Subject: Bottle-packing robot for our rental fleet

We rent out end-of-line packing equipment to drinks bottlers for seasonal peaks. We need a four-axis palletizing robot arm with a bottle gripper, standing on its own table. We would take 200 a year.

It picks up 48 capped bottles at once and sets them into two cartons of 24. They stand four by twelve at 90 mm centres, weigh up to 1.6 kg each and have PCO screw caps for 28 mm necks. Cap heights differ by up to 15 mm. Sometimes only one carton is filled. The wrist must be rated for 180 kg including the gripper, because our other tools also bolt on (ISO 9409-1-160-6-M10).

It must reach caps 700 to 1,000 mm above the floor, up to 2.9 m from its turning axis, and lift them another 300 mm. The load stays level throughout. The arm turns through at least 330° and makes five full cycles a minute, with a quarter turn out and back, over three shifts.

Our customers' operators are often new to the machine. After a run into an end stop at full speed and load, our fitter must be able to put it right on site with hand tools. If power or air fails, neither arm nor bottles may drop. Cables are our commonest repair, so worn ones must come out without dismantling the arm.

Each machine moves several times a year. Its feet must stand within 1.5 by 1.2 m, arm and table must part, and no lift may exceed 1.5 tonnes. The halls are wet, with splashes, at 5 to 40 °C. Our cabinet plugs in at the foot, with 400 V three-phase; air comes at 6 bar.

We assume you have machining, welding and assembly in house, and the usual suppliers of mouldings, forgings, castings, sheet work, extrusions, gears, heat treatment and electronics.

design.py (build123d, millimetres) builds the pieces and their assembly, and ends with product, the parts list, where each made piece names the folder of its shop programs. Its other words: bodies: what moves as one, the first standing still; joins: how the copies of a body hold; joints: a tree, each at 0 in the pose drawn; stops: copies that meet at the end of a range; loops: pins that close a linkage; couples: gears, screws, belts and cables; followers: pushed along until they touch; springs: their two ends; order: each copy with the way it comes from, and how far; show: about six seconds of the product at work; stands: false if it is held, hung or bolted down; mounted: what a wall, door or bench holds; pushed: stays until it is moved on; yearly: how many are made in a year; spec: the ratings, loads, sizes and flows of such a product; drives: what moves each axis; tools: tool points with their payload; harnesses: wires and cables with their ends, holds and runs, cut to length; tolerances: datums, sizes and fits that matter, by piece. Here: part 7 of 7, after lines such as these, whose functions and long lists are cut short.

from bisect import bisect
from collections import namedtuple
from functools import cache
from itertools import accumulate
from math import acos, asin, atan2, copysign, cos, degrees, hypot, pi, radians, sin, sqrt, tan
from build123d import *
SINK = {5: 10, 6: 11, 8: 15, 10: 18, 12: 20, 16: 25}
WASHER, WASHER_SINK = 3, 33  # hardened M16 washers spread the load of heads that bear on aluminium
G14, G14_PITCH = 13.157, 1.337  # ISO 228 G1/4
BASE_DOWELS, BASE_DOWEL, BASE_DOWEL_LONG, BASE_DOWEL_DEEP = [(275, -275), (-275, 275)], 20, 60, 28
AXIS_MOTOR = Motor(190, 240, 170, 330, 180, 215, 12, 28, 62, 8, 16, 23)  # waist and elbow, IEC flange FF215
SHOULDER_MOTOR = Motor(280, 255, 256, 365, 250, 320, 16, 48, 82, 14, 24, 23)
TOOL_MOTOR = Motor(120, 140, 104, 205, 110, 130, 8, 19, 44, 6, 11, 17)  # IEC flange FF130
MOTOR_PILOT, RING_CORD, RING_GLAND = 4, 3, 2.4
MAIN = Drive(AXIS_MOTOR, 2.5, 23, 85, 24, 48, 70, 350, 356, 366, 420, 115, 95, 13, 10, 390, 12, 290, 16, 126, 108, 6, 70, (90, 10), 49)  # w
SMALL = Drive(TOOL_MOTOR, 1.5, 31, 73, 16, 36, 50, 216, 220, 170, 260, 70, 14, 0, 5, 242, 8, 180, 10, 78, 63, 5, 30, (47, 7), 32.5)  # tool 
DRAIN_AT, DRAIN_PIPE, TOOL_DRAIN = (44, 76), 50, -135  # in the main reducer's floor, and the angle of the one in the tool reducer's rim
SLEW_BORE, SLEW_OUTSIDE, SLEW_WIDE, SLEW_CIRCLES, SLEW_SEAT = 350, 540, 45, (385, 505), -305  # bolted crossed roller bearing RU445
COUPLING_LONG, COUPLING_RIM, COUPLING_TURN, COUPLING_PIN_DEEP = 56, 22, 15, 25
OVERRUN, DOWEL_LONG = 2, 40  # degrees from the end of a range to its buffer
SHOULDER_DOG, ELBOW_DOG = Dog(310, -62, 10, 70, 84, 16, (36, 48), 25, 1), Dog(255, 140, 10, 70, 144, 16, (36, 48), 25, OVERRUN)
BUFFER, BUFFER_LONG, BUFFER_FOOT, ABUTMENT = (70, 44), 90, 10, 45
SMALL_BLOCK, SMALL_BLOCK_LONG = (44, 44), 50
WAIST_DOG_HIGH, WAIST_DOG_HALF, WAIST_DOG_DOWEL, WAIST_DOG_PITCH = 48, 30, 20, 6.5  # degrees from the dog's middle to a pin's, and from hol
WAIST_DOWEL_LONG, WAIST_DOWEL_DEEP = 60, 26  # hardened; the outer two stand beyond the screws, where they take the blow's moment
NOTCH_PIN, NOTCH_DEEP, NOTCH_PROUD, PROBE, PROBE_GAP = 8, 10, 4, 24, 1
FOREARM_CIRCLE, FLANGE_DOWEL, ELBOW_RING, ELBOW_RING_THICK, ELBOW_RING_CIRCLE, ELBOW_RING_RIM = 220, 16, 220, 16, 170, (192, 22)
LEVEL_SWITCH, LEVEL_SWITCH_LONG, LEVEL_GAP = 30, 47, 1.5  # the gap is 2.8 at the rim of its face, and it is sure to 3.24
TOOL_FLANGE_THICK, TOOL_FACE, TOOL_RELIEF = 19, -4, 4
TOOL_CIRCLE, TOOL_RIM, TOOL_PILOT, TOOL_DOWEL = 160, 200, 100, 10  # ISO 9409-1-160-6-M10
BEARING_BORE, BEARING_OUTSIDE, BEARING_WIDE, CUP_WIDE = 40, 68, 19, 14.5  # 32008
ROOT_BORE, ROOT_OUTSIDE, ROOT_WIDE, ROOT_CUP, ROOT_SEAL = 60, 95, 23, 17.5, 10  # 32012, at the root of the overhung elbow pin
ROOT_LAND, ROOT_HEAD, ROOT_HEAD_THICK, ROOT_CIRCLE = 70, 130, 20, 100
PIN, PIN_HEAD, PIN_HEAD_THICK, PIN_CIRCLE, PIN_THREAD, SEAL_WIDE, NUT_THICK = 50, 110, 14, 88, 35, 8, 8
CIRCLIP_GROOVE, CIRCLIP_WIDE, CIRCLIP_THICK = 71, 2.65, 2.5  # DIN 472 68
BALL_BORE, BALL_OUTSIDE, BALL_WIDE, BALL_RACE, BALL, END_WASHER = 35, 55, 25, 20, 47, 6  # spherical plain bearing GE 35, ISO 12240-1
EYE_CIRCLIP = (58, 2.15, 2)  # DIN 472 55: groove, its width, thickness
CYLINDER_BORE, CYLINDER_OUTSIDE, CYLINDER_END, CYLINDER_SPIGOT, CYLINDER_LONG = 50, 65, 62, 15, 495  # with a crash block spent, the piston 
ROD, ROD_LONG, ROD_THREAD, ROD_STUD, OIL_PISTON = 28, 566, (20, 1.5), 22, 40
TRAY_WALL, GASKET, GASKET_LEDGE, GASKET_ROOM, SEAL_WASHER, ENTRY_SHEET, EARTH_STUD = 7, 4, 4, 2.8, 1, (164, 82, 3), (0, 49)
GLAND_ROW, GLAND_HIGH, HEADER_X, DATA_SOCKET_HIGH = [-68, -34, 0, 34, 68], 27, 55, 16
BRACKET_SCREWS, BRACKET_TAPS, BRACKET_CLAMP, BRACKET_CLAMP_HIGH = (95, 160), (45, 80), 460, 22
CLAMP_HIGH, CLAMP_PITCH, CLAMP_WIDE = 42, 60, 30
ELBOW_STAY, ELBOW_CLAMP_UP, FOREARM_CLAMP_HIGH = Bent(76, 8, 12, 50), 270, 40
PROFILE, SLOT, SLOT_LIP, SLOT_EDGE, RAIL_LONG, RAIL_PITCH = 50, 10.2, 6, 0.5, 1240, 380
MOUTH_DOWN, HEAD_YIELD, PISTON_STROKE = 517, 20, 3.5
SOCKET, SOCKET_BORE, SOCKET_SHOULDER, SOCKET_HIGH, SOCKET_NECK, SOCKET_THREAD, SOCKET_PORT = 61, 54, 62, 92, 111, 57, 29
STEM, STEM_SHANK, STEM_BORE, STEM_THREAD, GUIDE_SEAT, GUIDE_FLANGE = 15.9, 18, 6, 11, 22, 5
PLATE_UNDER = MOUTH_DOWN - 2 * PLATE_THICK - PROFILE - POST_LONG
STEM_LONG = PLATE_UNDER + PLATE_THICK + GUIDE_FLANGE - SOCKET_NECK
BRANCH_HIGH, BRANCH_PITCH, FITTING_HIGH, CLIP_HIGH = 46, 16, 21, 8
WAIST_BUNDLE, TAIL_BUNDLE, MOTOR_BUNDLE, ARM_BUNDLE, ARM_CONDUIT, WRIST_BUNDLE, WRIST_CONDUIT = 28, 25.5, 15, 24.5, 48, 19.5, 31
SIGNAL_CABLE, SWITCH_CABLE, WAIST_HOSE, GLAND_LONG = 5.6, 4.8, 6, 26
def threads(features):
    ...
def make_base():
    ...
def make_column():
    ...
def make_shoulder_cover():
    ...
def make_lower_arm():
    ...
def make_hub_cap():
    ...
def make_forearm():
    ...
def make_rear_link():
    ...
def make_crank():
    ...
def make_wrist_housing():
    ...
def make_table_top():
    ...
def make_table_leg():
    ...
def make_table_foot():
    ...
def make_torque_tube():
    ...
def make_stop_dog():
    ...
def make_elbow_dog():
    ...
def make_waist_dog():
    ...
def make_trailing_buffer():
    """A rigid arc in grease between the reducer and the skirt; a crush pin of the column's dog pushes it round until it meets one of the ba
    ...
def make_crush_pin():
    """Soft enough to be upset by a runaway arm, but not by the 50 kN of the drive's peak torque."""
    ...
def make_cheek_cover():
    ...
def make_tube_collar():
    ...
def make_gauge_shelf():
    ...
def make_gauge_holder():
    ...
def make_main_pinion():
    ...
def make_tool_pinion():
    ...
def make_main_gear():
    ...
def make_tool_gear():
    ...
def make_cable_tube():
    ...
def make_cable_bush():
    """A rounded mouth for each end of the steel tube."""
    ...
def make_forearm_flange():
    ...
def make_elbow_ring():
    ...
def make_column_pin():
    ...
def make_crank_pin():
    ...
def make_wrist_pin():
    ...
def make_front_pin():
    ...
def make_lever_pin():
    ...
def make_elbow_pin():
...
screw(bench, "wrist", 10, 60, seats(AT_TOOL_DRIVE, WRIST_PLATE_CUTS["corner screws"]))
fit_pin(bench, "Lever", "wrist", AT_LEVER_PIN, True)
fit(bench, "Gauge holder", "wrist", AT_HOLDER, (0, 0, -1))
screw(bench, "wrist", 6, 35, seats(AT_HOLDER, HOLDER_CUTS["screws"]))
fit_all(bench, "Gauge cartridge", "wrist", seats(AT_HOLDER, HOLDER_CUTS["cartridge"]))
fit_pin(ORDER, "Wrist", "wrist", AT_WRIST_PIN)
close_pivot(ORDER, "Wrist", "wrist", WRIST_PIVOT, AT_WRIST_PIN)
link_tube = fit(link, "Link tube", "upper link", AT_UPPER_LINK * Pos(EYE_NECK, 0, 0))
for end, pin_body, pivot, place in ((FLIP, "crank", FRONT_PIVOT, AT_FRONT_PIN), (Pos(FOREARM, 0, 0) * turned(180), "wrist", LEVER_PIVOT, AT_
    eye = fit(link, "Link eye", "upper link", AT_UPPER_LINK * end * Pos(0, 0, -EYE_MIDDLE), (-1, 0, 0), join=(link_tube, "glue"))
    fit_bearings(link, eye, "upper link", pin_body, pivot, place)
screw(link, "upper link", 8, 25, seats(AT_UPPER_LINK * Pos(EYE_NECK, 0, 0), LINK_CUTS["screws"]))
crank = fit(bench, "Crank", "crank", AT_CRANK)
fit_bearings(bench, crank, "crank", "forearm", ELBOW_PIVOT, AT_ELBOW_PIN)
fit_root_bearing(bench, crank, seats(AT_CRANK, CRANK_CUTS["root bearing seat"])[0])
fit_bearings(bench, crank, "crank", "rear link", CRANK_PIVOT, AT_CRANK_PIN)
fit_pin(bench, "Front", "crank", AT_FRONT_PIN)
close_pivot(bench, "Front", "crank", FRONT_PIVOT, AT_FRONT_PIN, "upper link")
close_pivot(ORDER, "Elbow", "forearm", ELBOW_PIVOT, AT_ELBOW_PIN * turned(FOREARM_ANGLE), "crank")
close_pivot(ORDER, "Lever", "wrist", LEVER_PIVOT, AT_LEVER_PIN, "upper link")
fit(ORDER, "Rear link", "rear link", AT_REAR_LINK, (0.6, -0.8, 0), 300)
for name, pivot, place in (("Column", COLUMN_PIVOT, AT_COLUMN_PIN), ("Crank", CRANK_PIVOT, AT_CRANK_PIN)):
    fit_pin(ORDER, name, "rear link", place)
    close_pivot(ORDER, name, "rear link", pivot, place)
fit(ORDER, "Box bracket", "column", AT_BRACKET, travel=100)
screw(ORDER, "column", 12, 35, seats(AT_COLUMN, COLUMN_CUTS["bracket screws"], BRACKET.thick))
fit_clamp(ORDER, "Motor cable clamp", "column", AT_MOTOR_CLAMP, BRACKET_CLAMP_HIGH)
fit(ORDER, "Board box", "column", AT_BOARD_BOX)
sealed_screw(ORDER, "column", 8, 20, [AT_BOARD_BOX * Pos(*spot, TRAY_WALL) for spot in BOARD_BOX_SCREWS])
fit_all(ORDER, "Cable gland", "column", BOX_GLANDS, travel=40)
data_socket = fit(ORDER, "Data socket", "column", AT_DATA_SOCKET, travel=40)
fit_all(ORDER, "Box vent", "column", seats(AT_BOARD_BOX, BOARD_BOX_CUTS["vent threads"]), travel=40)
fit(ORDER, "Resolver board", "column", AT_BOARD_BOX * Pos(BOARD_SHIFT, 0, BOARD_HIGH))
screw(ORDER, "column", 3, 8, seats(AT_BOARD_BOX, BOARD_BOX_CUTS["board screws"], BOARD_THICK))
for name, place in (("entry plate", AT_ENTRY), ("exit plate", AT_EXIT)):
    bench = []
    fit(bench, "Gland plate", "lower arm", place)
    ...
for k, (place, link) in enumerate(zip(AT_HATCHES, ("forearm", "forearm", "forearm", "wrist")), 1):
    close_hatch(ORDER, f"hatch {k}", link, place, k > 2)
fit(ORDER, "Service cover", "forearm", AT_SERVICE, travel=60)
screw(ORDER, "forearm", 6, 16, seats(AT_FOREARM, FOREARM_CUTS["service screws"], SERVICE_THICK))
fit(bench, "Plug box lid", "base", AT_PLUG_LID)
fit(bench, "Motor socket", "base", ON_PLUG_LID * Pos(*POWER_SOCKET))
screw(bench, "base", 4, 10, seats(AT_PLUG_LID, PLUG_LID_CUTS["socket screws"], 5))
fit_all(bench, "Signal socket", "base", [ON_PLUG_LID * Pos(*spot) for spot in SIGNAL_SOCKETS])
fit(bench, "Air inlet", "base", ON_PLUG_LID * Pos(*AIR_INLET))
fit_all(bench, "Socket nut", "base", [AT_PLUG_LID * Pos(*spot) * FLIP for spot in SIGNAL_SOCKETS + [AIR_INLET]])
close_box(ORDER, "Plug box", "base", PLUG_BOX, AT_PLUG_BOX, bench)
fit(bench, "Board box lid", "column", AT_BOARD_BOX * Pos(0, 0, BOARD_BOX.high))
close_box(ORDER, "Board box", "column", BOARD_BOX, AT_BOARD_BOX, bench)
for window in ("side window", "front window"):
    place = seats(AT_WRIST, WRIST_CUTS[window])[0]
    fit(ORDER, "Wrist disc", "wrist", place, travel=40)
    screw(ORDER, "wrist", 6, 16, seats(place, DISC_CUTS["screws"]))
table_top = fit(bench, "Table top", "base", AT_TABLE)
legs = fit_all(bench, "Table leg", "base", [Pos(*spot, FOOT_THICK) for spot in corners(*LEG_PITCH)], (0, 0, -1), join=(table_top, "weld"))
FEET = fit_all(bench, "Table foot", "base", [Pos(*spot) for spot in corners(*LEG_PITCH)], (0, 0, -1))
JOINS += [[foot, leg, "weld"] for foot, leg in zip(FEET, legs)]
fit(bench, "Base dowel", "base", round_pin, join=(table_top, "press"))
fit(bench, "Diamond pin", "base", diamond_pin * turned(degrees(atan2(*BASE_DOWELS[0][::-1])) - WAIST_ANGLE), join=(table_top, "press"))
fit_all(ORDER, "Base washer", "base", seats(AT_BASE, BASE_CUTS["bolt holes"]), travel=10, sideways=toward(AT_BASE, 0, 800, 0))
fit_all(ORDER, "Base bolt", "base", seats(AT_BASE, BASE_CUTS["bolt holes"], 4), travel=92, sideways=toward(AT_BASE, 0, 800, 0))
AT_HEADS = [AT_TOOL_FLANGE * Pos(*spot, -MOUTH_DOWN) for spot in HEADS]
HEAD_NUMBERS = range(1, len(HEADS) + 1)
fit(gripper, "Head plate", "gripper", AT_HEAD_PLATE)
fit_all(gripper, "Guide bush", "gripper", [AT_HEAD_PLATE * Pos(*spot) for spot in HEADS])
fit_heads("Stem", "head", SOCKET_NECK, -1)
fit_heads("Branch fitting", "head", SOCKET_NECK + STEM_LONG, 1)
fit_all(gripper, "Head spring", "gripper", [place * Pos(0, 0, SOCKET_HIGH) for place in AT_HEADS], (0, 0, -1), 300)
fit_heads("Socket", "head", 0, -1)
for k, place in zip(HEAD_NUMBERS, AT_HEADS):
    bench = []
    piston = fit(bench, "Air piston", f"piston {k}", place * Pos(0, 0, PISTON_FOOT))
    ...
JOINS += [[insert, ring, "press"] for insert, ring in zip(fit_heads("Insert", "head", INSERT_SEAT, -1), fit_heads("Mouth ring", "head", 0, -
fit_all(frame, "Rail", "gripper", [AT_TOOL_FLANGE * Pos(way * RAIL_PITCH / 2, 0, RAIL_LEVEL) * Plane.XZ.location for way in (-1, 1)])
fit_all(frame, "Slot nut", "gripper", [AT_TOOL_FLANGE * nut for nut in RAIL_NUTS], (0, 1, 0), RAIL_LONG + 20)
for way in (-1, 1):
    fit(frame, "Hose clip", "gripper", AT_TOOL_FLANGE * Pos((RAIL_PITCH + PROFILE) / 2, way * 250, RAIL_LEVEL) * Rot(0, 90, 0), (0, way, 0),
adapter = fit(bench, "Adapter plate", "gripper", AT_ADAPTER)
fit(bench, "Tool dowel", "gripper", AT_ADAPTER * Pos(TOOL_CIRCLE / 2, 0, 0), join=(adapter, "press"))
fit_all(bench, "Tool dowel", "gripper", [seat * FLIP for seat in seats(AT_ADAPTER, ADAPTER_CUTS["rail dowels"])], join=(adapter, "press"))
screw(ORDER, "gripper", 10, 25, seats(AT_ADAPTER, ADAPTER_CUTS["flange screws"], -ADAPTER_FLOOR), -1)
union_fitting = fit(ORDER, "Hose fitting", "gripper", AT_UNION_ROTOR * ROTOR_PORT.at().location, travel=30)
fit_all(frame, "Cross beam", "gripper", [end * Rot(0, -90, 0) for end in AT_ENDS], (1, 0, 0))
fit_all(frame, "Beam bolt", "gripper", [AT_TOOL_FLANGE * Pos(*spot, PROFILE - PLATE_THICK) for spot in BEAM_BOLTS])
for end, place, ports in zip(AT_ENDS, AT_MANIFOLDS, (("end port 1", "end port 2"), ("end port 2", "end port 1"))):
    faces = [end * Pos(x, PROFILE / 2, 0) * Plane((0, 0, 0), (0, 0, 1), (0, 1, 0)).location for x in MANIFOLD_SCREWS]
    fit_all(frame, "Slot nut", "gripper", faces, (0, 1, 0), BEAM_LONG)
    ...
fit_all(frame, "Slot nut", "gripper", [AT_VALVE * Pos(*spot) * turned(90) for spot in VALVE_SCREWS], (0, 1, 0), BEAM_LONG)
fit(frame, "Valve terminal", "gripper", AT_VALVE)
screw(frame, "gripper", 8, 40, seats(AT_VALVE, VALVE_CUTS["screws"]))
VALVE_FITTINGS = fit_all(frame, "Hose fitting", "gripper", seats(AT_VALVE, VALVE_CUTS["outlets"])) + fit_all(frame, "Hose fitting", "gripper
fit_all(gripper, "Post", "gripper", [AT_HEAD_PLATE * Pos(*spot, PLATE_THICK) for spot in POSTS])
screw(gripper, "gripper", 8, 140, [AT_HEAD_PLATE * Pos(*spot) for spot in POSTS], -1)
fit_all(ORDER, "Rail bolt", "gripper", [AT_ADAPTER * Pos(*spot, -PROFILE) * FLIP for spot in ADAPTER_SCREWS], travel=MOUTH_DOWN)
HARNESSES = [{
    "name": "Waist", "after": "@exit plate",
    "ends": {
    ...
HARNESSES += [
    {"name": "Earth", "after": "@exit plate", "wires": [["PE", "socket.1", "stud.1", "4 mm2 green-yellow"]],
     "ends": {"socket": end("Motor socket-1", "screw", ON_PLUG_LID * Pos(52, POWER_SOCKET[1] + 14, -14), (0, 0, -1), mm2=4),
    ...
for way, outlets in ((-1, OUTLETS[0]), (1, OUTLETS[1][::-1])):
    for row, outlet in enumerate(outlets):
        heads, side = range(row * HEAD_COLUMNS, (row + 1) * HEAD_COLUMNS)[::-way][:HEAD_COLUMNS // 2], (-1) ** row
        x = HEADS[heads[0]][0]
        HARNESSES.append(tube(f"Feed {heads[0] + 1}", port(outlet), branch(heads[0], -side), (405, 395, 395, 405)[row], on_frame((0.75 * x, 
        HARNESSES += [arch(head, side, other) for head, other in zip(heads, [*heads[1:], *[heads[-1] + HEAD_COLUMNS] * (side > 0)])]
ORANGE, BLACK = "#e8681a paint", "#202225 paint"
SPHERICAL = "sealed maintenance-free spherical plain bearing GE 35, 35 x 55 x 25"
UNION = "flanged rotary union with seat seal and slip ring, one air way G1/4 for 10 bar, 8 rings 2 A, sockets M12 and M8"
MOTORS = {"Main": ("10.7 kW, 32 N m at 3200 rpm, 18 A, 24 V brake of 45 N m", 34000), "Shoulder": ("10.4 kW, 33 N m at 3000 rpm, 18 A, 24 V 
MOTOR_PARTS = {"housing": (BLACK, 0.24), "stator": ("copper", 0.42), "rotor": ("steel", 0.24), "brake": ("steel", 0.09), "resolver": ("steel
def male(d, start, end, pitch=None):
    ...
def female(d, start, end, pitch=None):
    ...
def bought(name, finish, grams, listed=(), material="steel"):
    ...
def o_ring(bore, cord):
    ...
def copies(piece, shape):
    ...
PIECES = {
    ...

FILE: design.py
    "Cylinder O-ring": o_ring(58.5, 2),
    "Piston O-ring": o_ring(49.5, 2.5),
    "Oil piston seal": bought("hydraulic piston seal 50 x 40 x 4.2, polyurethane, 400 bar", "black rubber", 4, material="TPU"),
    "Rod seal": bought("hydraulic rod seal 28 x 38 x 7, polyurethane u-cup, 400 bar", "black rubber", 3, material="TPU"),
    "Rod wiper": bought("hydraulic rod wiper seal 28 x 38 x 7, polyurethane in a steel case", "black rubber", 8, material="TPU"),
    "Rod guide": bought("bronze plain bush 28 x 38 x 25 with oil groove", "bronze", 112, material="phosphor bronze"),
    "Back-up ring": {**bought("split back-up ring 58.8 x 62 x 1.3", "white plastic", 0.5, material="TPU"), "flexible": True},
    "Eye bearing race": bought(SPHERICAL, "blackened steel", 120, material="bearing steel 100Cr6"),
    "Eye bearing ball": bought(SPHERICAL, "ground steel", 110, material="bearing steel 100Cr6"),
    "Eye circlip": {**bought("internal circlip DIN 472 55 x 2", "blackened steel", 9, material="spring steel"), "flexible": True},
    "End washer": bought("shaft end washer 13 x 42 x 6", "zinc steel", 59),
    "Accumulator": bought("diaphragm accumulator 0.95 l, 350 bar, M18 x 1.5", BLACK, 4400, [male(18, 0, -14, 1.5)]),
    "Pressure gauge": bought("back-entry pressure gauge 40 mm, 400 bar, G1/4", "stainless steel", 90, [male(G14, 0, -11, G14_PITCH)]),
    "Filling valve": bought("hydraulic filling coupling G1/4, 400 bar", "zinc steel", 70, [male(G14, 0, -11, G14_PITCH)]),
    "Burst disc": bought("screw-in burst disc G1/4, 330 bar", "stainless steel", 45, [male(G14, 0, -11, G14_PITCH)]),
    "Pressure switch": bought("hydraulic pressure switch G1/4, 400 bar, set to open under 90 bar, with M12 socket", "stainless steel", 120, [male(G14, 0, -11, G14_PITCH)]),
    "Breather": bought("sintered breather filter M5", "brass", 3, [male(5, 0, -5)], "brass"),
    "Rod stud": bought("threaded stud M20 x 1.5 x 44, class 10.9", "blackened steel", 98, [male(ROD_THREAD[0], 0, -2 * ROD_STUD, ROD_THREAD[1])]),
    "Tie rod": {"bought": f"ROD M10x{TIE_ROD}"},
    "Tie rod nut": {"bought": "ISO4032 M10"},
    "Pinion set screw": {"bought": "ISO4026 M6x6"},
    "Stop buffer": bought("polyurethane block buffer 70 x 44 x 90, 95 Shore A, on a steel plate", "black plastic", 490, material="polyurethane"),
    "Crash block": bought("aluminium honeycomb crash buffer 70 x 44 x 90, 120 kN over 50 mm, jacketed, on a steel plate", "black plastic", 400, material="aluminium"),
    "Small crash block": bought("aluminium honeycomb crash buffer 44 x 44 x 50, 70 kN over 24 mm, jacketed, on a steel plate", "black plastic", 190, material="aluminium"),
    "Soft crash block": bought("aluminium honeycomb crash buffer 44 x 44 x 50, 45 kN over 24 mm, jacketed, on a steel plate", "black plastic", 180, material="aluminium"),
    "Drain plug": bought("magnetic hexagon socket screw plug M10 x 1 with seal", "zinc steel", 7, [male(10, 0, -8, 1)]),
    "Oil plug": bought("magnetic screw plug M10 x 1 with seal", "zinc steel", 10, [male(10, 0, -8, 1)]),
    "Drain pipe": bought("hexagon extension pipe M10 x 1, 50 long, with seal", "zinc steel", 55, [male(10, 0, -8, 1), female(10, DRAIN_PIPE, DRAIN_PIPE - 10, 1)]),
    "Gauge cartridge": bought("zeroing gauge cartridge M8 with probe and cap", "nickel", 50, [male(8, 0, -16)]),
    "Waist gauge cartridge": bought("zeroing gauge cartridge M16 with probe and guard cap", "black plastic", 380, [male(16, 0, -16)]),
    "Notch pin": bought("hardened vee pin 8 x 14 with knurled shank, for a zeroing gauge", "ground steel", 5),
    "Level switch": bought("fail-safe inductive switch M30, flush, two safety outputs, 4 mm on aluminium", "nickel", 145, [male(LEVEL_SWITCH, 0, LEVEL_SWITCH_LONG, 1.5)], "brass"),
    "Level switch nut": bought("lock nut M30 x 1.5 for a sensor", "nickel", 15, [female(LEVEL_SWITCH, 0, 5, 1.5)], "brass"),
    "Transport bolt": {"bought": "ISO4017 M16x25", "finish": "zinc steel"},
    "Eye plug": bought("flat screw plug M20, closes a lifting thread", "#e8681a plastic", 5, [male(20, 0, -12)], "PA6"),
    "Base bolt": {"bought": "ISO4017 M24x90"},
    "Base washer": {"bought": "ISO7089 M24"},
    "Base dowel": {"bought": "ISO2338 20x60"},
    "Diamond pin": bought("diamond locating pin 20 x 60, shank u6", "ground steel", 125),
    "Coupling diamond pin": bought("diamond locating pin 25 x 40, shank u6", "ground steel", 128),
    **{f"Dowel {d}": {"bought": f"ISO2338 {d}x{DOWEL_LONG}"} for d in (FLANGE_DOWEL, SHOULDER_DOG.dowel)},
    "Dowel 20": bought(f"hardened dowel pin {WAIST_DOG_DOWEL} m6 x {WAIST_DOWEL_LONG}, steel, ISO 8734", "ground steel", 146),
    "Hard washer": {"bought": "ISO7089 M16"},  # 300 HV
    "Tool dowel": {"bought": "ISO2338 10x22"},
    "Beam bolt": bought("hexagon flange bolt M8 x 60", "zinc steel", 29, [male(8, 0, -60)]),
    "Rail bolt": bought("hexagon flange bolt M8 x 65", "zinc steel", 31, [male(8, 0, -65)]),
    "Slot nut": bought("T-slot nut for profile, slot 10, M8, steel", "zinc steel", 23, [female(8, -1, -SLOT_LIP - 7)]),
    "Base cable clamp": bought("block cable clamp, low", "black plastic", 110, material="PA6"),
    "Waist cable clamp": bought("block cable clamp", "black plastic", 120, material="PA6"),
    "Tail cable clamp": bought("block cable clamp, bore 25.5", "black plastic", 120, material="PA6"),
    "Arm cable clamp": bought("block cable clamp, bore 24.5", "black plastic", 120, material="PA6"),
    "Motor cable clamp": bought("block cable clamp, small", "black plastic", 90, material="PA6"),
    "Conduit clamp": bought("block conduit clamp", "black plastic", 100, material="PA6"),
    "Elbow conduit clamp": bought("block conduit clamp, small", "black plastic", 110, material="PA6"),
    "Forearm cable clamp": bought("block cable clamp, narrow bore", "black plastic", 120, material="PA6"),
    "Guide ring": bought("snap-in cable grommet 48 x 60, for 8 mm plate", "black plastic", 30, material="TPU"),
    "Conduit gland": bought("conduit gland M63 x 1.5 with strain relief", "black plastic", 130, [male(CONDUIT_THREAD, 0, -14, 1.5)], "PA6"),
    "Conduit gland nut": bought("gland lock nut M63 x 1.5", "black plastic", 14, [female(CONDUIT_THREAD, 0, 7, 1.5)], "PA6"),
    "Wrist conduit gland": bought("conduit gland M32 x 1.5 with strain relief", "black plastic", 45, [male(32, 0, -14, 1.5)], "PA6"),
    "Cable gland": bought("EMC cable gland M16 x 1.5", "nickel", 28, [male(16, 0, -8, 1.5)], "brass"),
    "Data socket": bought("M12 panel socket, 8 poles, M16 x 1.5, with its lead", "nickel", 20, [male(16, 0, -8, 1.5)], "brass"),
    "Box vent": bought("pressure-equalising vent M16 x 1.5", "nickel", 18, [male(16, 0, -8, 1.5)], "brass"),
    "Motor socket": bought("heavy-duty modular bulkhead socket 24B, 12 poles of 40 A, 16 poles of 16 A and earth, 500 V", "grey paint", 330, material="aluminium"),
    "Earth stud": bought("earth stud M6 with sealing collar", "nickel", 13, [male(6, 0, -18), male(6, EARTH_COLLAR, EARTH_COLLAR + 9)], "brass"),
    "Earth nut": {"bought": "ISO4032 M6"},
    "Sealing washer M6": bought("bonded sealing washer 6.7 x 11 x 1", "zinc steel", 0.4),
    "Sealing washer M8": bought("bonded sealing washer 8.7 x 14 x 1", "zinc steel", 0.6),
    "Signal socket": bought("M23 panel socket, 9 poles with screw terminals", "nickel", 60, [male(20, 0, -12, 1.5)], "brass"),
    "Air inlet": bought("bulkhead air fitting M20 x 1.5, for a 10 mm hose outside and two of 6 mm inside", "nickel", 70, [male(20, 0, -16, 1.5)], "brass"),
    "Socket nut": bought("panel nut M20 x 1.5", "nickel", 7, [female(20, 0, 4, 1.5)], "brass"),
    "Rotary union stator": bought(UNION, "stainless steel", 480),
    "Rotary union rotor": bought(UNION, "stainless steel", 370, threads(ROTOR_CUTS)),
    "Valve terminal": bought("valve terminal, two bistable 3/2 valves 24 V 3 W, with regulator, and a check valve and a pressure switch for each", "grey plastic", 1500, threads(VALVE_CUTS), "aluminium"),
    "Branch fitting": bought("push-in Y fitting, G1/4 female, two 8 mm tubes, 10 bar", "nickel", 38, [female(G14, 0, STEM_THREAD + 1, G14_PITCH)], "brass"),
    "Tube fitting": bought("all-metal one-touch connector G1/4 for 8 mm air tube, 16 bar", "nickel", 19, [male(G14, 0, -8, G14_PITCH)], "brass"),
    "Hose fitting": bought("all-metal one-touch connector G1/4 for 10 mm air tube, 16 bar", "nickel", 22, [male(G14, 0, -8, G14_PITCH)], "brass"),
    "Hose clip": bought("hose clip 10 mm for profile slot 10", "black plastic", 3, material="PA6"),
    "Gallery plug": bought("screw plug G1/4 with seal", "nickel", 17, [male(G14, 0, -8, G14_PITCH)], "brass"),
    **{f"{kind} motor {part}": bought(f"AC servo motor 400 V, {rating}, with resolver", finish, round(share * grams)) for kind, (rating, grams) in MOTORS.items() for part, (finish, share) in MOTOR_PARTS.items()},
    **{f"Screw M{d}x{long}": {"bought": f"ISO4762 M{d}x{long}"} for d, long in sorted(SCREWS)},
}
GRIP, RELEASE = ({f"grip {k}": stroke for k in HEAD_NUMBERS} for stroke in (PISTON_STROKE, 0))

if __name__ == "__main__":
    assembly = Compound(children=[
        *copies("Base", make_base()),  # Base
        *copies("Column", make_column()),  # Column
        *copies("Shoulder cover", make_shoulder_cover()),  # Shoulder cover
        *copies("Lower arm", make_lower_arm()),  # Lower arm
        *copies("Hub cap", make_hub_cap()),  # Hub cap
        *copies("Forearm", make_forearm()),  # Forearm
        *copies("Rear link", make_rear_link()),  # Rear link
        *copies("Crank", make_crank()),  # Crank
        *copies("Wrist housing", make_wrist_housing()),  # Wrist housing
        *copies("Table top", make_table_top()),  # Table top
        *copies("Table leg", make_table_leg()),  # Table leg
        *copies("Table foot", make_table_foot()),  # Table foot
        *copies("Torque tube", make_torque_tube()),  # Torque tube
        *copies("Stop dog", make_stop_dog()),  # Stop dog
        *copies("Elbow dog", make_elbow_dog()),  # Elbow dog
        *copies("Waist dog", make_waist_dog()),  # Waist dog
        *copies("Trailing buffer", make_trailing_buffer()),  # Trailing buffer
        *copies("Crush pin", make_crush_pin()),  # Crush pin
        *copies("Service cover", make_service_cover()),  # Service cover
        *copies("Pin cover", make_pin_cover()),  # Pin cover
        *copies("Waist stay", make_waist_stay()),  # Waist stay
        *copies("Cheek cover", make_cheek_cover()),  # Cheek cover
        *copies("Tube collar", make_tube_collar()),  # Tube collar
        *copies("Gauge shelf", make_gauge_shelf()),  # Gauge shelf
        *copies("Gauge holder", make_gauge_holder()),  # Gauge holder
        *copies("Main pinion", make_main_pinion()),  # Main pinion
        *copies("Tool pinion", make_tool_pinion()),  # Tool pinion
        *copies("Main gear", make_main_gear()),  # Main gear
        *copies("Tool gear", make_tool_gear()),  # Tool gear
        *copies("Cable tube", make_cable_tube()),  # Cable tube
        *copies("Cable bush", make_cable_bush()),  # Cable bush
        *copies("Forearm flange", make_forearm_flange()),  # Forearm flange
        *copies("Elbow ring", make_elbow_ring()),  # Elbow ring
        *copies("Column pin", make_column_pin()),  # Column pin
        *copies("Crank pin", make_crank_pin()),  # Crank pin
        *copies("Wrist pin", make_wrist_pin()),  # Wrist pin
        *copies("Front pin", make_front_pin()),  # Front pin
        *copies("Lever pin", make_lever_pin()),  # Lever pin
        *copies("Elbow pin", make_elbow_pin()),  # Elbow pin
        *copies("Column sleeve", make_column_sleeve()),  # Column sleeve
        *copies("Crank sleeve", make_crank_sleeve()),  # Crank sleeve
        *copies("Wrist sleeve", make_wrist_sleeve()),  # Wrist sleeve
        *copies("Pivot cap", make_pivot_cap()),  # Pivot cap
        *copies("Link tube", make_link_tube()),  # Link tube
        *copies("Link eye", make_link_eye()),  # Link eye
        *copies("Waist plate", make_waist_plate()),  # Waist plate
        *copies("Wrist plate", make_wrist_plate()),  # Wrist plate
        *copies("Tool flange", make_tool_flange()),  # Tool flange
        *copies("Wrist disc", make_wrist_disc()),  # Wrist disc
        *copies("Balancer eye", make_balancer_eye()),  # Balancer eye
        *copies("Balancer pin", make_balancer_pin()),  # Balancer pin
        *copies("Cylinder cap", make_cylinder_cap()),  # Cylinder cap
        *copies("Cylinder tube", make_cylinder_tube()),  # Cylinder tube
        *copies("Cylinder head", make_cylinder_head()),  # Cylinder head
        *copies("Piston rod", make_piston_rod()),  # Piston rod
        *copies("Oil piston", make_oil_piston()),  # Oil piston
        *copies("Plug box", make_plug_box()),  # Plug box
        *copies("Board box", make_board_box()),  # Board box
        *copies("Plug box lid", make_plug_box_lid()),  # Plug box lid
        *copies("Board box lid", make_board_box_lid()),  # Board box lid
        *copies("Plug box gasket", make_plug_box_gasket()),  # Plug box gasket
        *copies("Board box gasket", make_board_box_gasket()),  # Board box gasket
        *copies("Cable entry sheet", make_cable_entry_sheet()),  # Cable entry sheet
        *copies("Resolver board", make_resolver_board()),  # Resolver board
        *copies("Box bracket", make_box_bracket()),  # Box bracket
        *copies("Gland plate", make_gland_plate()),  # Gland plate
        *copies("Clamp hatch", make_clamp_hatch()),  # Clamp hatch
        *copies("Gland hatch", make_gland_hatch()),  # Gland hatch
        *copies("Elbow stay", make_elbow_stay()),  # Elbow stay
        *copies("Adapter plate", make_adapter_plate()),  # Adapter plate
        *copies("Head plate", make_head_plate()),  # Head plate
        *copies("Rail", make_rail()),  # Rail
        *copies("Cross beam", make_cross_beam()),  # Cross beam
        *copies("Post", make_post()),  # Post
        *copies("Manifold", make_manifold()),  # Manifold
        *copies("Stem", make_stem()),  # Stem
        *copies("Socket", make_socket()),  # Socket
        *copies("Mouth ring", make_mouth_ring()),  # Mouth ring
        *copies("Insert", make_insert()),  # Insert
        *copies("Air piston", make_air_piston()),  # Air piston
        *copies("Guide bush", make_guide_bush()),  # Guide bush
        *copies("Head spring", make_head_spring()),  # Head spring
        *copies("Main motor housing", make_motor_housing(AXIS_MOTOR)),  # Main motor housing
        *copies("Main motor stator", make_motor_stator(AXIS_MOTOR)),  # Main motor stator
        *copies("Main motor rotor", make_motor_rotor(AXIS_MOTOR)),  # Main motor rotor
        *copies("Main motor brake", make_motor_brake(AXIS_MOTOR)),  # Main motor brake
        *copies("Main motor resolver", make_motor_resolver(AXIS_MOTOR)),  # Main motor resolver
        *copies("Shoulder motor housing", make_motor_housing(SHOULDER_MOTOR)),  # Shoulder motor housing
        *copies("Shoulder motor stator", make_motor_stator(SHOULDER_MOTOR)),  # Shoulder motor stator
        *copies("Shoulder motor rotor", make_motor_rotor(SHOULDER_MOTOR)),  # Shoulder motor rotor
        *copies("Shoulder motor brake", make_motor_brake(SHOULDER_MOTOR)),  # Shoulder motor brake
        *copies("Shoulder motor resolver", make_motor_resolver(SHOULDER_MOTOR)),  # Shoulder motor resolver
        *copies("Tool motor housing", make_motor_housing(TOOL_MOTOR)),  # Tool motor housing
        *copies("Tool motor stator", make_motor_stator(TOOL_MOTOR)),  # Tool motor stator
        *copies("Tool motor rotor", make_motor_rotor(TOOL_MOTOR)),  # Tool motor rotor
        *copies("Tool motor brake", make_motor_brake(TOOL_MOTOR)),  # Tool motor brake
        *copies("Tool motor resolver", make_motor_resolver(TOOL_MOTOR)),  # Tool motor resolver
        *copies("Main reducer case", make_reducer_case(MAIN)),  # Main reducer case
        *copies("Main reducer carrier", make_reducer_carrier(MAIN)),  # Main reducer carrier
        *copies("Main reducer input", make_reducer_input(MAIN)),  # Main reducer input
        *copies("Tool reducer case", make_reducer_case(SMALL)),  # Tool reducer case
        *copies("Tool reducer carrier", make_reducer_carrier(SMALL)),  # Tool reducer carrier
        *copies("Tool reducer input", make_reducer_input(SMALL)),  # Tool reducer input
        *copies("Shoulder reducer case", make_shoulder_reducer_case()),  # Shoulder reducer case
        *copies("Shoulder reducer output", make_shoulder_reducer_output()),  # Shoulder reducer output
        *copies("Shoulder reducer input", make_shoulder_reducer_input()),  # Shoulder reducer input
        *copies("Disc coupling", make_disc_coupling()),  # Disc coupling

        *copies("Shoulder bearing outer ring", make_slew_ring(SLEW_SPLIT + 0.1, SLEW_OUTSIDE, SLEW_OUTER_CUTS)),  # Shoulder bearing outer ring
        *copies("Shoulder bearing inner ring", make_slew_ring(SLEW_BORE, SLEW_SPLIT, SLEW_INNER_CUTS)),  # Shoulder bearing inner ring
        *copies("Bearing cup", make_bearing_cup(BEARING_OUTSIDE, CUP_WIDE)),  # Bearing cup
        *copies("Bearing cone", make_bearing_cone(BEARING_BORE, BEARING_OUTSIDE, BEARING_WIDE, CUP_WIDE)),  # Bearing cone
        *copies("Root bearing cup", make_bearing_cup(ROOT_OUTSIDE, ROOT_CUP)),  # Root bearing cup
        *copies("Root bearing cone", make_bearing_cone(ROOT_BORE, ROOT_OUTSIDE, ROOT_WIDE, ROOT_CUP)),  # Root bearing cone
        *copies("Root seal", make_lip_seal(ROOT_LAND - 0.6, ROOT_OUTSIDE, ROOT_SEAL)),  # Root seal
        *copies("Circlip", make_circlip(CIRCLIP_GROOVE, CIRCLIP_THICK)),  # Circlip
        *copies("Lock nut", make_lock_nut()),  # Lock nut
        *copies("Pivot seal", make_lip_seal(PIN - 0.6, BEARING_OUTSIDE, SEAL_WIDE)),  # Pivot seal
        *copies("Main gear seal", make_lip_seal(MAIN.tube - 0.6, *MAIN.seal)),  # Main gear seal
        *copies("Tool gear seal", make_lip_seal(SMALL.tube - 0.6, *SMALL.seal)),  # Tool gear seal
        *copies("Main carrier O-ring", make_o_ring(MAIN.carrier - 5, RING_CORD)),  # Main carrier O-ring
        *copies("Tool carrier O-ring", make_o_ring(SMALL.carrier - 5, RING_CORD)),  # Tool carrier O-ring
        *copies("Main motor O-ring", make_o_ring(AXIS_MOTOR.pilot - 6, RING_CORD)),  # Main motor O-ring
        *copies("Shoulder motor O-ring", make_o_ring(SHOULDER_MOTOR.pilot - 6, RING_CORD)),  # Shoulder motor O-ring
        *copies("Tool motor O-ring", make_o_ring(TOOL_MOTOR.pilot - 6, RING_CORD)),  # Tool motor O-ring
        *copies("Cylinder O-ring", make_o_ring(58.5, 2)),  # Cylinder O-ring
        *copies("Piston O-ring", make_o_ring(49.5, 2.5)),  # Piston O-ring
        *copies("Oil piston seal", make_ring(OIL_GROOVE[0] - 0.6, CYLINDER_BORE + 0.6, 4.2)),  # Oil piston seal
        *copies("Rod seal", make_lip_seal(ROD - 1.3, *ROD_SEAL)),  # Rod seal
        *copies("Rod wiper", make_lip_seal(ROD - 1.3, *ROD_SEAL)),  # Rod wiper
        *copies("Rod guide", make_ring(ROD + 0.08, ROD_SEAL[0] + 0.04, ROD_GUIDE)),  # Rod guide
        *copies("Back-up ring", make_ring(CYLINDER_GROOVE[0], CYLINDER_END, BACKUP_RING)),  # Back-up ring
        *copies("Eye bearing race", make_eye_bearing_race()),  # Eye bearing race
        *copies("Eye bearing ball", make_eye_bearing_ball()),  # Eye bearing ball
        *copies("Eye circlip", make_circlip(*EYE_CIRCLIP[::2])),  # Eye circlip
        *copies("End washer", make_ring(13, 42, END_WASHER)),  # End washer
        *copies("Accumulator", make_accumulator()),  # Accumulator
        *copies("Pressure gauge", make_hex_part(17, 14, G14, 11, top=((20, 14.5, 0), (20, 38, 2)))),  # Pressure gauge
        *copies("Filling valve", make_hex_part(19, 8, G14, 11, top=((9, 30, 1),))),  # Filling valve
        *copies("Burst disc", make_hex_part(19, 14, G14, 11)),  # Burst disc
        *copies("Pressure switch", make_hex_part(27, 12, G14, 11, top=((12, 56, 1),))),  # Pressure switch
        *copies("Breather", make_hex_part(8, 4, 5, 5, top=((3.5, 9, 1),))),  # Breather
        *copies("Rod stud", make_stud(ROD_THREAD[0], 2 * ROD_STUD)),  # Rod stud
        *copies("Tie rod", make_stud(10, TIE_ROD)),  # Tie rod
        *copies("Tie rod nut", make_hex_part(16, 8.4, bore=10)),  # Tie rod nut
        *copies("Pinion set screw", make_set_screw(6, 6)),  # Pinion set screw
        *copies("Stop buffer", make_buffer(BUFFER, BUFFER_LONG)),  # Stop buffer
        *copies("Crash block", make_buffer(BUFFER, BUFFER_LONG)),  # Crash block
        *copies("Small crash block", make_buffer(SMALL_BLOCK, SMALL_BLOCK_LONG)),  # Small crash block
        *copies("Soft crash block", make_buffer(SMALL_BLOCK, SMALL_BLOCK_LONG)),  # Soft crash block
        *copies("Drain plug", make_drain_plug()),  # Drain plug
        *copies("Oil plug", make_hex_part(13, 5, 10, 8)),  # Oil plug
        *copies("Drain pipe", make_drain_pipe()),  # Drain pipe
        *copies("Gauge cartridge", make_cartridge(14, 8, (6.5, 34, 2), PROBE)),  # Gauge cartridge
        *copies("Waist gauge cartridge", make_cartridge(50, 16, (28, 84, 5), PROBE + 2)),  # Waist gauge cartridge
        *copies("Notch pin", make_notch_pin()),  # Notch pin
        *copies("Level switch", make_level_switch()),  # Level switch
        *copies("Level switch nut", make_hex_part(36, 5, bore=LEVEL_SWITCH)),  # Level switch nut
        *copies("Transport bolt", make_hex_part(24, 10, 16, 25)),  # Transport bolt
        *copies("Eye plug", make_hex_part(24, 3, 20, 12)),  # Eye plug
        *copies("Base bolt", make_hex_part(36, 15, 24, 90)),  # Base bolt
        *copies("Base washer", make_ring(25, 44, 4)),  # Base washer
        *copies("Base dowel", make_dowel(BASE_DOWEL, BASE_DOWEL_LONG)),  # Base dowel
        *copies("Diamond pin", make_diamond_pin(BASE_DOWEL, BASE_DOWEL_LONG, BASE_DOWEL_LONG - BASE_DOWEL_DEEP)),  # Diamond pin
        *copies("Coupling diamond pin", make_diamond_pin(SINK[16], DOWEL_LONG, DOWEL_LONG - COUPLING_PIN_DEEP)),  # Coupling diamond pin
        *copies("Dowel 16", make_dowel(FLANGE_DOWEL, DOWEL_LONG)),  # Dowel 16
        *copies("Dowel 20", make_dowel(WAIST_DOG_DOWEL, WAIST_DOWEL_LONG)),  # Dowel 20
        *copies("Dowel 25", make_dowel(SHOULDER_DOG.dowel, DOWEL_LONG)),  # Dowel 25
        *copies("Hard washer", make_ring(17, 30, WASHER)),  # Hard washer
        *copies("Tool dowel", make_dowel(TOOL_DOWEL, 22)),  # Tool dowel
        *copies("Beam bolt", make_flange_bolt(60)),  # Beam bolt
        *copies("Rail bolt", make_flange_bolt(65)),  # Rail bolt
        *copies("Slot nut", make_slot_nut()),  # Slot nut
        *copies("Base cable clamp", make_cable_clamp(WAIST_BUNDLE, CLAMP_HIGH - 6)),  # Base cable clamp
        *copies("Waist cable clamp", make_cable_clamp(WAIST_BUNDLE, CLAMP_HIGH)),  # Waist cable clamp
        *copies("Tail cable clamp", make_cable_clamp(TAIL_BUNDLE, CLAMP_HIGH)),  # Tail cable clamp
        *copies("Arm cable clamp", make_cable_clamp(ARM_BUNDLE, CLAMP_HIGH)),  # Arm cable clamp
        *copies("Motor cable clamp", make_cable_clamp(MOTOR_BUNDLE, BRACKET_CLAMP_HIGH)),  # Motor cable clamp
        *copies("Conduit clamp", make_cable_clamp(ARM_CONDUIT, CLAMP_HIGH)),  # Conduit clamp
        *copies("Elbow conduit clamp", make_cable_clamp(WRIST_CONDUIT, CLAMP_HIGH)),  # Elbow conduit clamp
        *copies("Forearm cable clamp", make_cable_clamp(WRIST_BUNDLE, FOREARM_CLAMP_HIGH)),  # Forearm cable clamp
        *copies("Guide ring", make_guide_ring()),  # Guide ring
        *copies("Conduit gland", make_conduit_gland(CONDUIT_THREAD, ARM_BUNDLE, ARM_CONDUIT)),  # Conduit gland
        *copies("Conduit gland nut", make_hex_part(72, 7, bore=CONDUIT_THREAD)),  # Conduit gland nut
        *copies("Wrist conduit gland", make_conduit_gland(32, WRIST_BUNDLE, WRIST_CONDUIT)),  # Wrist conduit gland
        *copies("Cable gland", make_hex_part(19, 4, 16, 8, SIGNAL_CABLE, ((9.5, 22, 3),))),  # Cable gland
        *copies("Data socket", make_hex_part(19, 4, 16, 8, top=((6, DATA_SOCKET_HIGH, 0.5),))),  # Data socket
        *copies("Box vent", make_hex_part(19, 4, 16, 8, top=((11, 4.5, 0), (11, 15, 3)))),  # Box vent
        *copies("Motor socket", make_power_socket()),  # Motor socket
        *copies("Earth stud", make_earth_stud()),  # Earth stud
        *copies("Earth nut", make_hex_part(10, 5.2, bore=6)),  # Earth nut
        *copies("Sealing washer M6", make_ring(6.7, 11, SEAL_WASHER)),  # Sealing washer M6
        *copies("Sealing washer M8", make_ring(8.7, 14, SEAL_WASHER)),  # Sealing washer M8
        *copies("Signal socket", make_hex_part(25, 4, 20, 12, top=((11.5, 24, 1),))),  # Signal socket
        *copies("Air inlet", make_air_inlet()),  # Air inlet
        *copies("Socket nut", make_hex_part(24, 4, bore=20)),  # Socket nut
        *copies("Rotary union stator", make_union_stator()),  # Rotary union stator
        *copies("Rotary union rotor", make_union_rotor()),  # Rotary union rotor
        *copies("Valve terminal", make_valve_terminal()),  # Valve terminal
        *copies("Branch fitting", make_branch_fitting()),  # Branch fitting
        *copies("Tube fitting", make_hex_part(17, 6, G14, 8, 5.5, ((7, FITTING_HIGH, 1),))),  # Tube fitting
        *copies("Hose fitting", make_hex_part(17, 6, G14, 8, 7.5, ((8.4, FITTING_HIGH, 1),))),  # Hose fitting
        *copies("Hose clip", make_hose_clip()),  # Hose clip
        *copies("Gallery plug", make_hex_part(17, 5, G14, 8)),  # Gallery plug
        *copies("Screw M3x8", make_cap_screw(3, 8)),  # Screw M3x8
        *copies("Screw M4x10", make_cap_screw(4, 10)),  # Screw M4x10
        *copies("Screw M5x10", make_cap_screw(5, 10)),  # Screw M5x10
        *copies("Screw M5x16", make_cap_screw(5, 16)),  # Screw M5x16
        *copies("Screw M6x16", make_cap_screw(6, 16)),  # Screw M6x16
        *copies("Screw M6x25", make_cap_screw(6, 25)),  # Screw M6x25
        *copies("Screw M6x35", make_cap_screw(6, 35)),  # Screw M6x35
        *copies("Screw M6x60", make_cap_screw(6, 60)),  # Screw M6x60
        *copies("Screw M6x70", make_cap_screw(6, 70)),  # Screw M6x70
        *copies("Screw M6x75", make_cap_screw(6, 75)),  # Screw M6x75
        *copies("Screw M6x80", make_cap_screw(6, 80)),  # Screw M6x80
        *copies("Screw M8x20", make_cap_screw(8, 20)),  # Screw M8x20
        *copies("Screw M8x25", make_cap_screw(8, 25)),  # Screw M8x25
        *copies("Screw M8x40", make_cap_screw(8, 40)),  # Screw M8x40
        *copies("Screw M8x140", make_cap_screw(8, 140)),  # Screw M8x140
        *copies("Screw M10x25", make_cap_screw(10, 25)),  # Screw M10x25
        *copies("Screw M10x30", make_cap_screw(10, 30)),  # Screw M10x30
        *copies("Screw M10x55", make_cap_screw(10, 55)),  # Screw M10x55
        *copies("Screw M10x60", make_cap_screw(10, 60)),  # Screw M10x60
        *copies("Screw M12x25", make_cap_screw(12, 25)),  # Screw M12x25
        *copies("Screw M12x35", make_cap_screw(12, 35)),  # Screw M12x35
        *copies("Screw M12x45", make_cap_screw(12, 45)),  # Screw M12x45
        *copies("Screw M12x50", make_cap_screw(12, 50)),  # Screw M12x50
        *copies("Screw M12x55", make_cap_screw(12, 55)),  # Screw M12x55
        *copies("Screw M12x70", make_cap_screw(12, 70)),  # Screw M12x70
        *copies("Screw M12x100", make_cap_screw(12, 100)),  # Screw M12x100
        *copies("Screw M16x45", make_cap_screw(16, 45)),  # Screw M16x45
        *copies("Screw M16x50", make_cap_screw(16, 50)),  # Screw M16x50
        *copies("Screw M16x60", make_cap_screw(16, 60)),  # Screw M16x60
        *copies("Screw M16x65", make_cap_screw(16, 65)),  # Screw M16x65
        *copies("Screw M16x70", make_cap_screw(16, 70)),  # Screw M16x70
        *copies("Screw M16x100", make_cap_screw(16, 100)),  # Screw M16x100
        *copies("Screw M16x160", make_cap_screw(16, 160)),  # Screw M16x160
    ])

product = {
    "name": "Four-axis palletizing robot with bottle gripper",
    "yearly": 200,
    "pieces": {name: entry if "bought" in entry else {"folder": name.lower().replace(" ", "_"), **entry} for name, entry in PIECES.items()},
    "bodies": BODIES,
    "joins": JOINS,
    "joints": JOINTS + [
        {"name": "balancer", "type": "hinge", "on": "column", "moves": "balancer", "at": point(AT_BALANCER), "axis": [0, -1, 0]},
        {"name": "balancer rod", "type": "slide", "on": "balancer", "moves": "balancer rod", "at": point(AT_CYLINDER_HEAD), "axis": toward(AT_BALANCER), "range": BALANCER_RANGE}],
    "loops": [{"between": pair, "at": point(place), "axis": [0, -1, 0]} for pair, place in (
        (["rear link", "crank"], AT_CRANK_PIN), (["upper link", "wrist"], AT_LEVER_PIN), (["balancer rod", "lower arm"], AT_LUG_PIN))],

    "couples": COUPLES,
    "followers": [{"joint": "trailing buffer", "between": [trailing_buffer, *column_pins], "pushed": True}],
    "stops": [{"joint": "trailing buffer", "at": way * TRAILING_PLAY, "between": [trailing_buffer, pin]} for way, pin in zip((-1, 1), base_pins)] + [stop for k in HEAD_NUMBERS for stop in (
        {"joint": f"yield {k}", "at": 0, "between": [f"Branch fitting-{k}", f"Guide bush-{k}"]},
        {"joint": f"yield {k}", "at": HEAD_YIELD, "between": [f"Stem-{k}", f"Guide bush-{k}"]},
        {"joint": f"grip {k}", "at": 0, "between": [f"Air piston-{k}", f"Socket-{k}"]},
        {"joint": f"grip {k}", "at": PISTON_STROKE, "between": [f"Air piston-{k}", f"Mouth ring-{k}"]})],
    "springs": [{"copy": f"Head spring-{k}", "from": ["gripper", point(place, 0, 0, PLATE_UNDER)], "to": [f"head {k}", point(place, 0, 0, SOCKET_HIGH)]} for k, place in zip(HEAD_NUMBERS, AT_HEADS)],
    # Motor torque x ratio x 0.8; the amplifiers keep the peaks under what reducers and bolted faces bear.
    # The balancer gives 8.2 kN m with the lower arm level, which leaves the shoulder drive 4.4 kN m to hold at most; the brake holds the arm without it.
    # Each head is a 54 mm piston at 3 bar (6 at most), fed through its hollow stem and returned by its insert.
    "drives": [
        {"joint": "waist", "by": WAIST_MOTOR, "rated": 4630, "peak": 11500, "speed": 105, "brake": True},
        {"joint": "shoulder", "by": SHOULDER_PAIR, "rated": 4880, "peak": 14800, "speed": 97, "brake": True},
        {"joint": "elbow", "by": ELBOW_MOTOR, "rated": 4630, "peak": 11500, "speed": 105, "brake": True},
        {"joint": "tool", "by": TOOL_PAIR, "rated": 365, "peak": 1100, "speed": 300, "brake": True},
        *[{"joint": f"grip {k}", "by": [f"Socket-{k}", f"Air piston-{k}"], "rated": 680, "peak": 1370, "speed": 5} for k in HEAD_NUMBERS]],
    "tools": [{"on": "Tool flange-1", "at": point(AT_TOOL_FLANGE, 0, 0, TOOL_FACE), "payload_kg": 180}],  # the gripper's 76 kg are part of it
    "harnesses": HARNESSES,
    "tolerances": {"together": [["Base", "Waist dog"], ["Waist plate", "Waist dog"]]},  # each dog is screwed down and its dowel holes reamed through both pieces, so that the three dowels share the blow
    "order": ORDER,  # screws are class 10.9 or better; every thread is set with a locking sealant, and the faces between deck and carrier and between gear and input with liquid gasket
    "show": [
        {"move": {"shoulder": 14, "elbow": 10}, "seconds": 1},
        {"move": GRIP, "seconds": 0.8},
        {"move": {"shoulder": 6, "elbow": -4}, "seconds": 0.8},
        {"move": {"waist": -90, "shoulder": 30, "elbow": -28, "tool": 90}, "seconds": 1.4},
        {"move": {"shoulder": 52, "elbow": -22}, "seconds": 1},
        {"move": RELEASE, "seconds": 0.8},
        {"move": {"shoulder": 30, "elbow": -28}, "seconds": 0.7},
        {"move": {"waist": 0, "shoulder": 0, "elbow": 0, "tool": 0}, "seconds": 1.3}],
    "stands": False,
    "mounted": FEET,  # four M20 floor anchors each, inside the cell's fence
    "spec": {"grams": 1710000,  # 1200 kg of arm; 440 kg of table and 70 kg of gripper are estimates
             "volts": 400, "mates": [["Tool flange-1", f"PCD {TOOL_CIRCLE}"]],
             "loads": [{"in": "Cylinder tube-1", "bar": 350}, {"in": "Socket-1", "bar": 6}],
             "flows": [{"of": "air", "bar": 6, "bore": 5, "in": point(AT_HEADS[0], 0, 0, SOCKET_NECK + STEM_LONG + 20), "out": point(AT_HEADS[0], 0, 0, PISTON_TOP)}]},
}
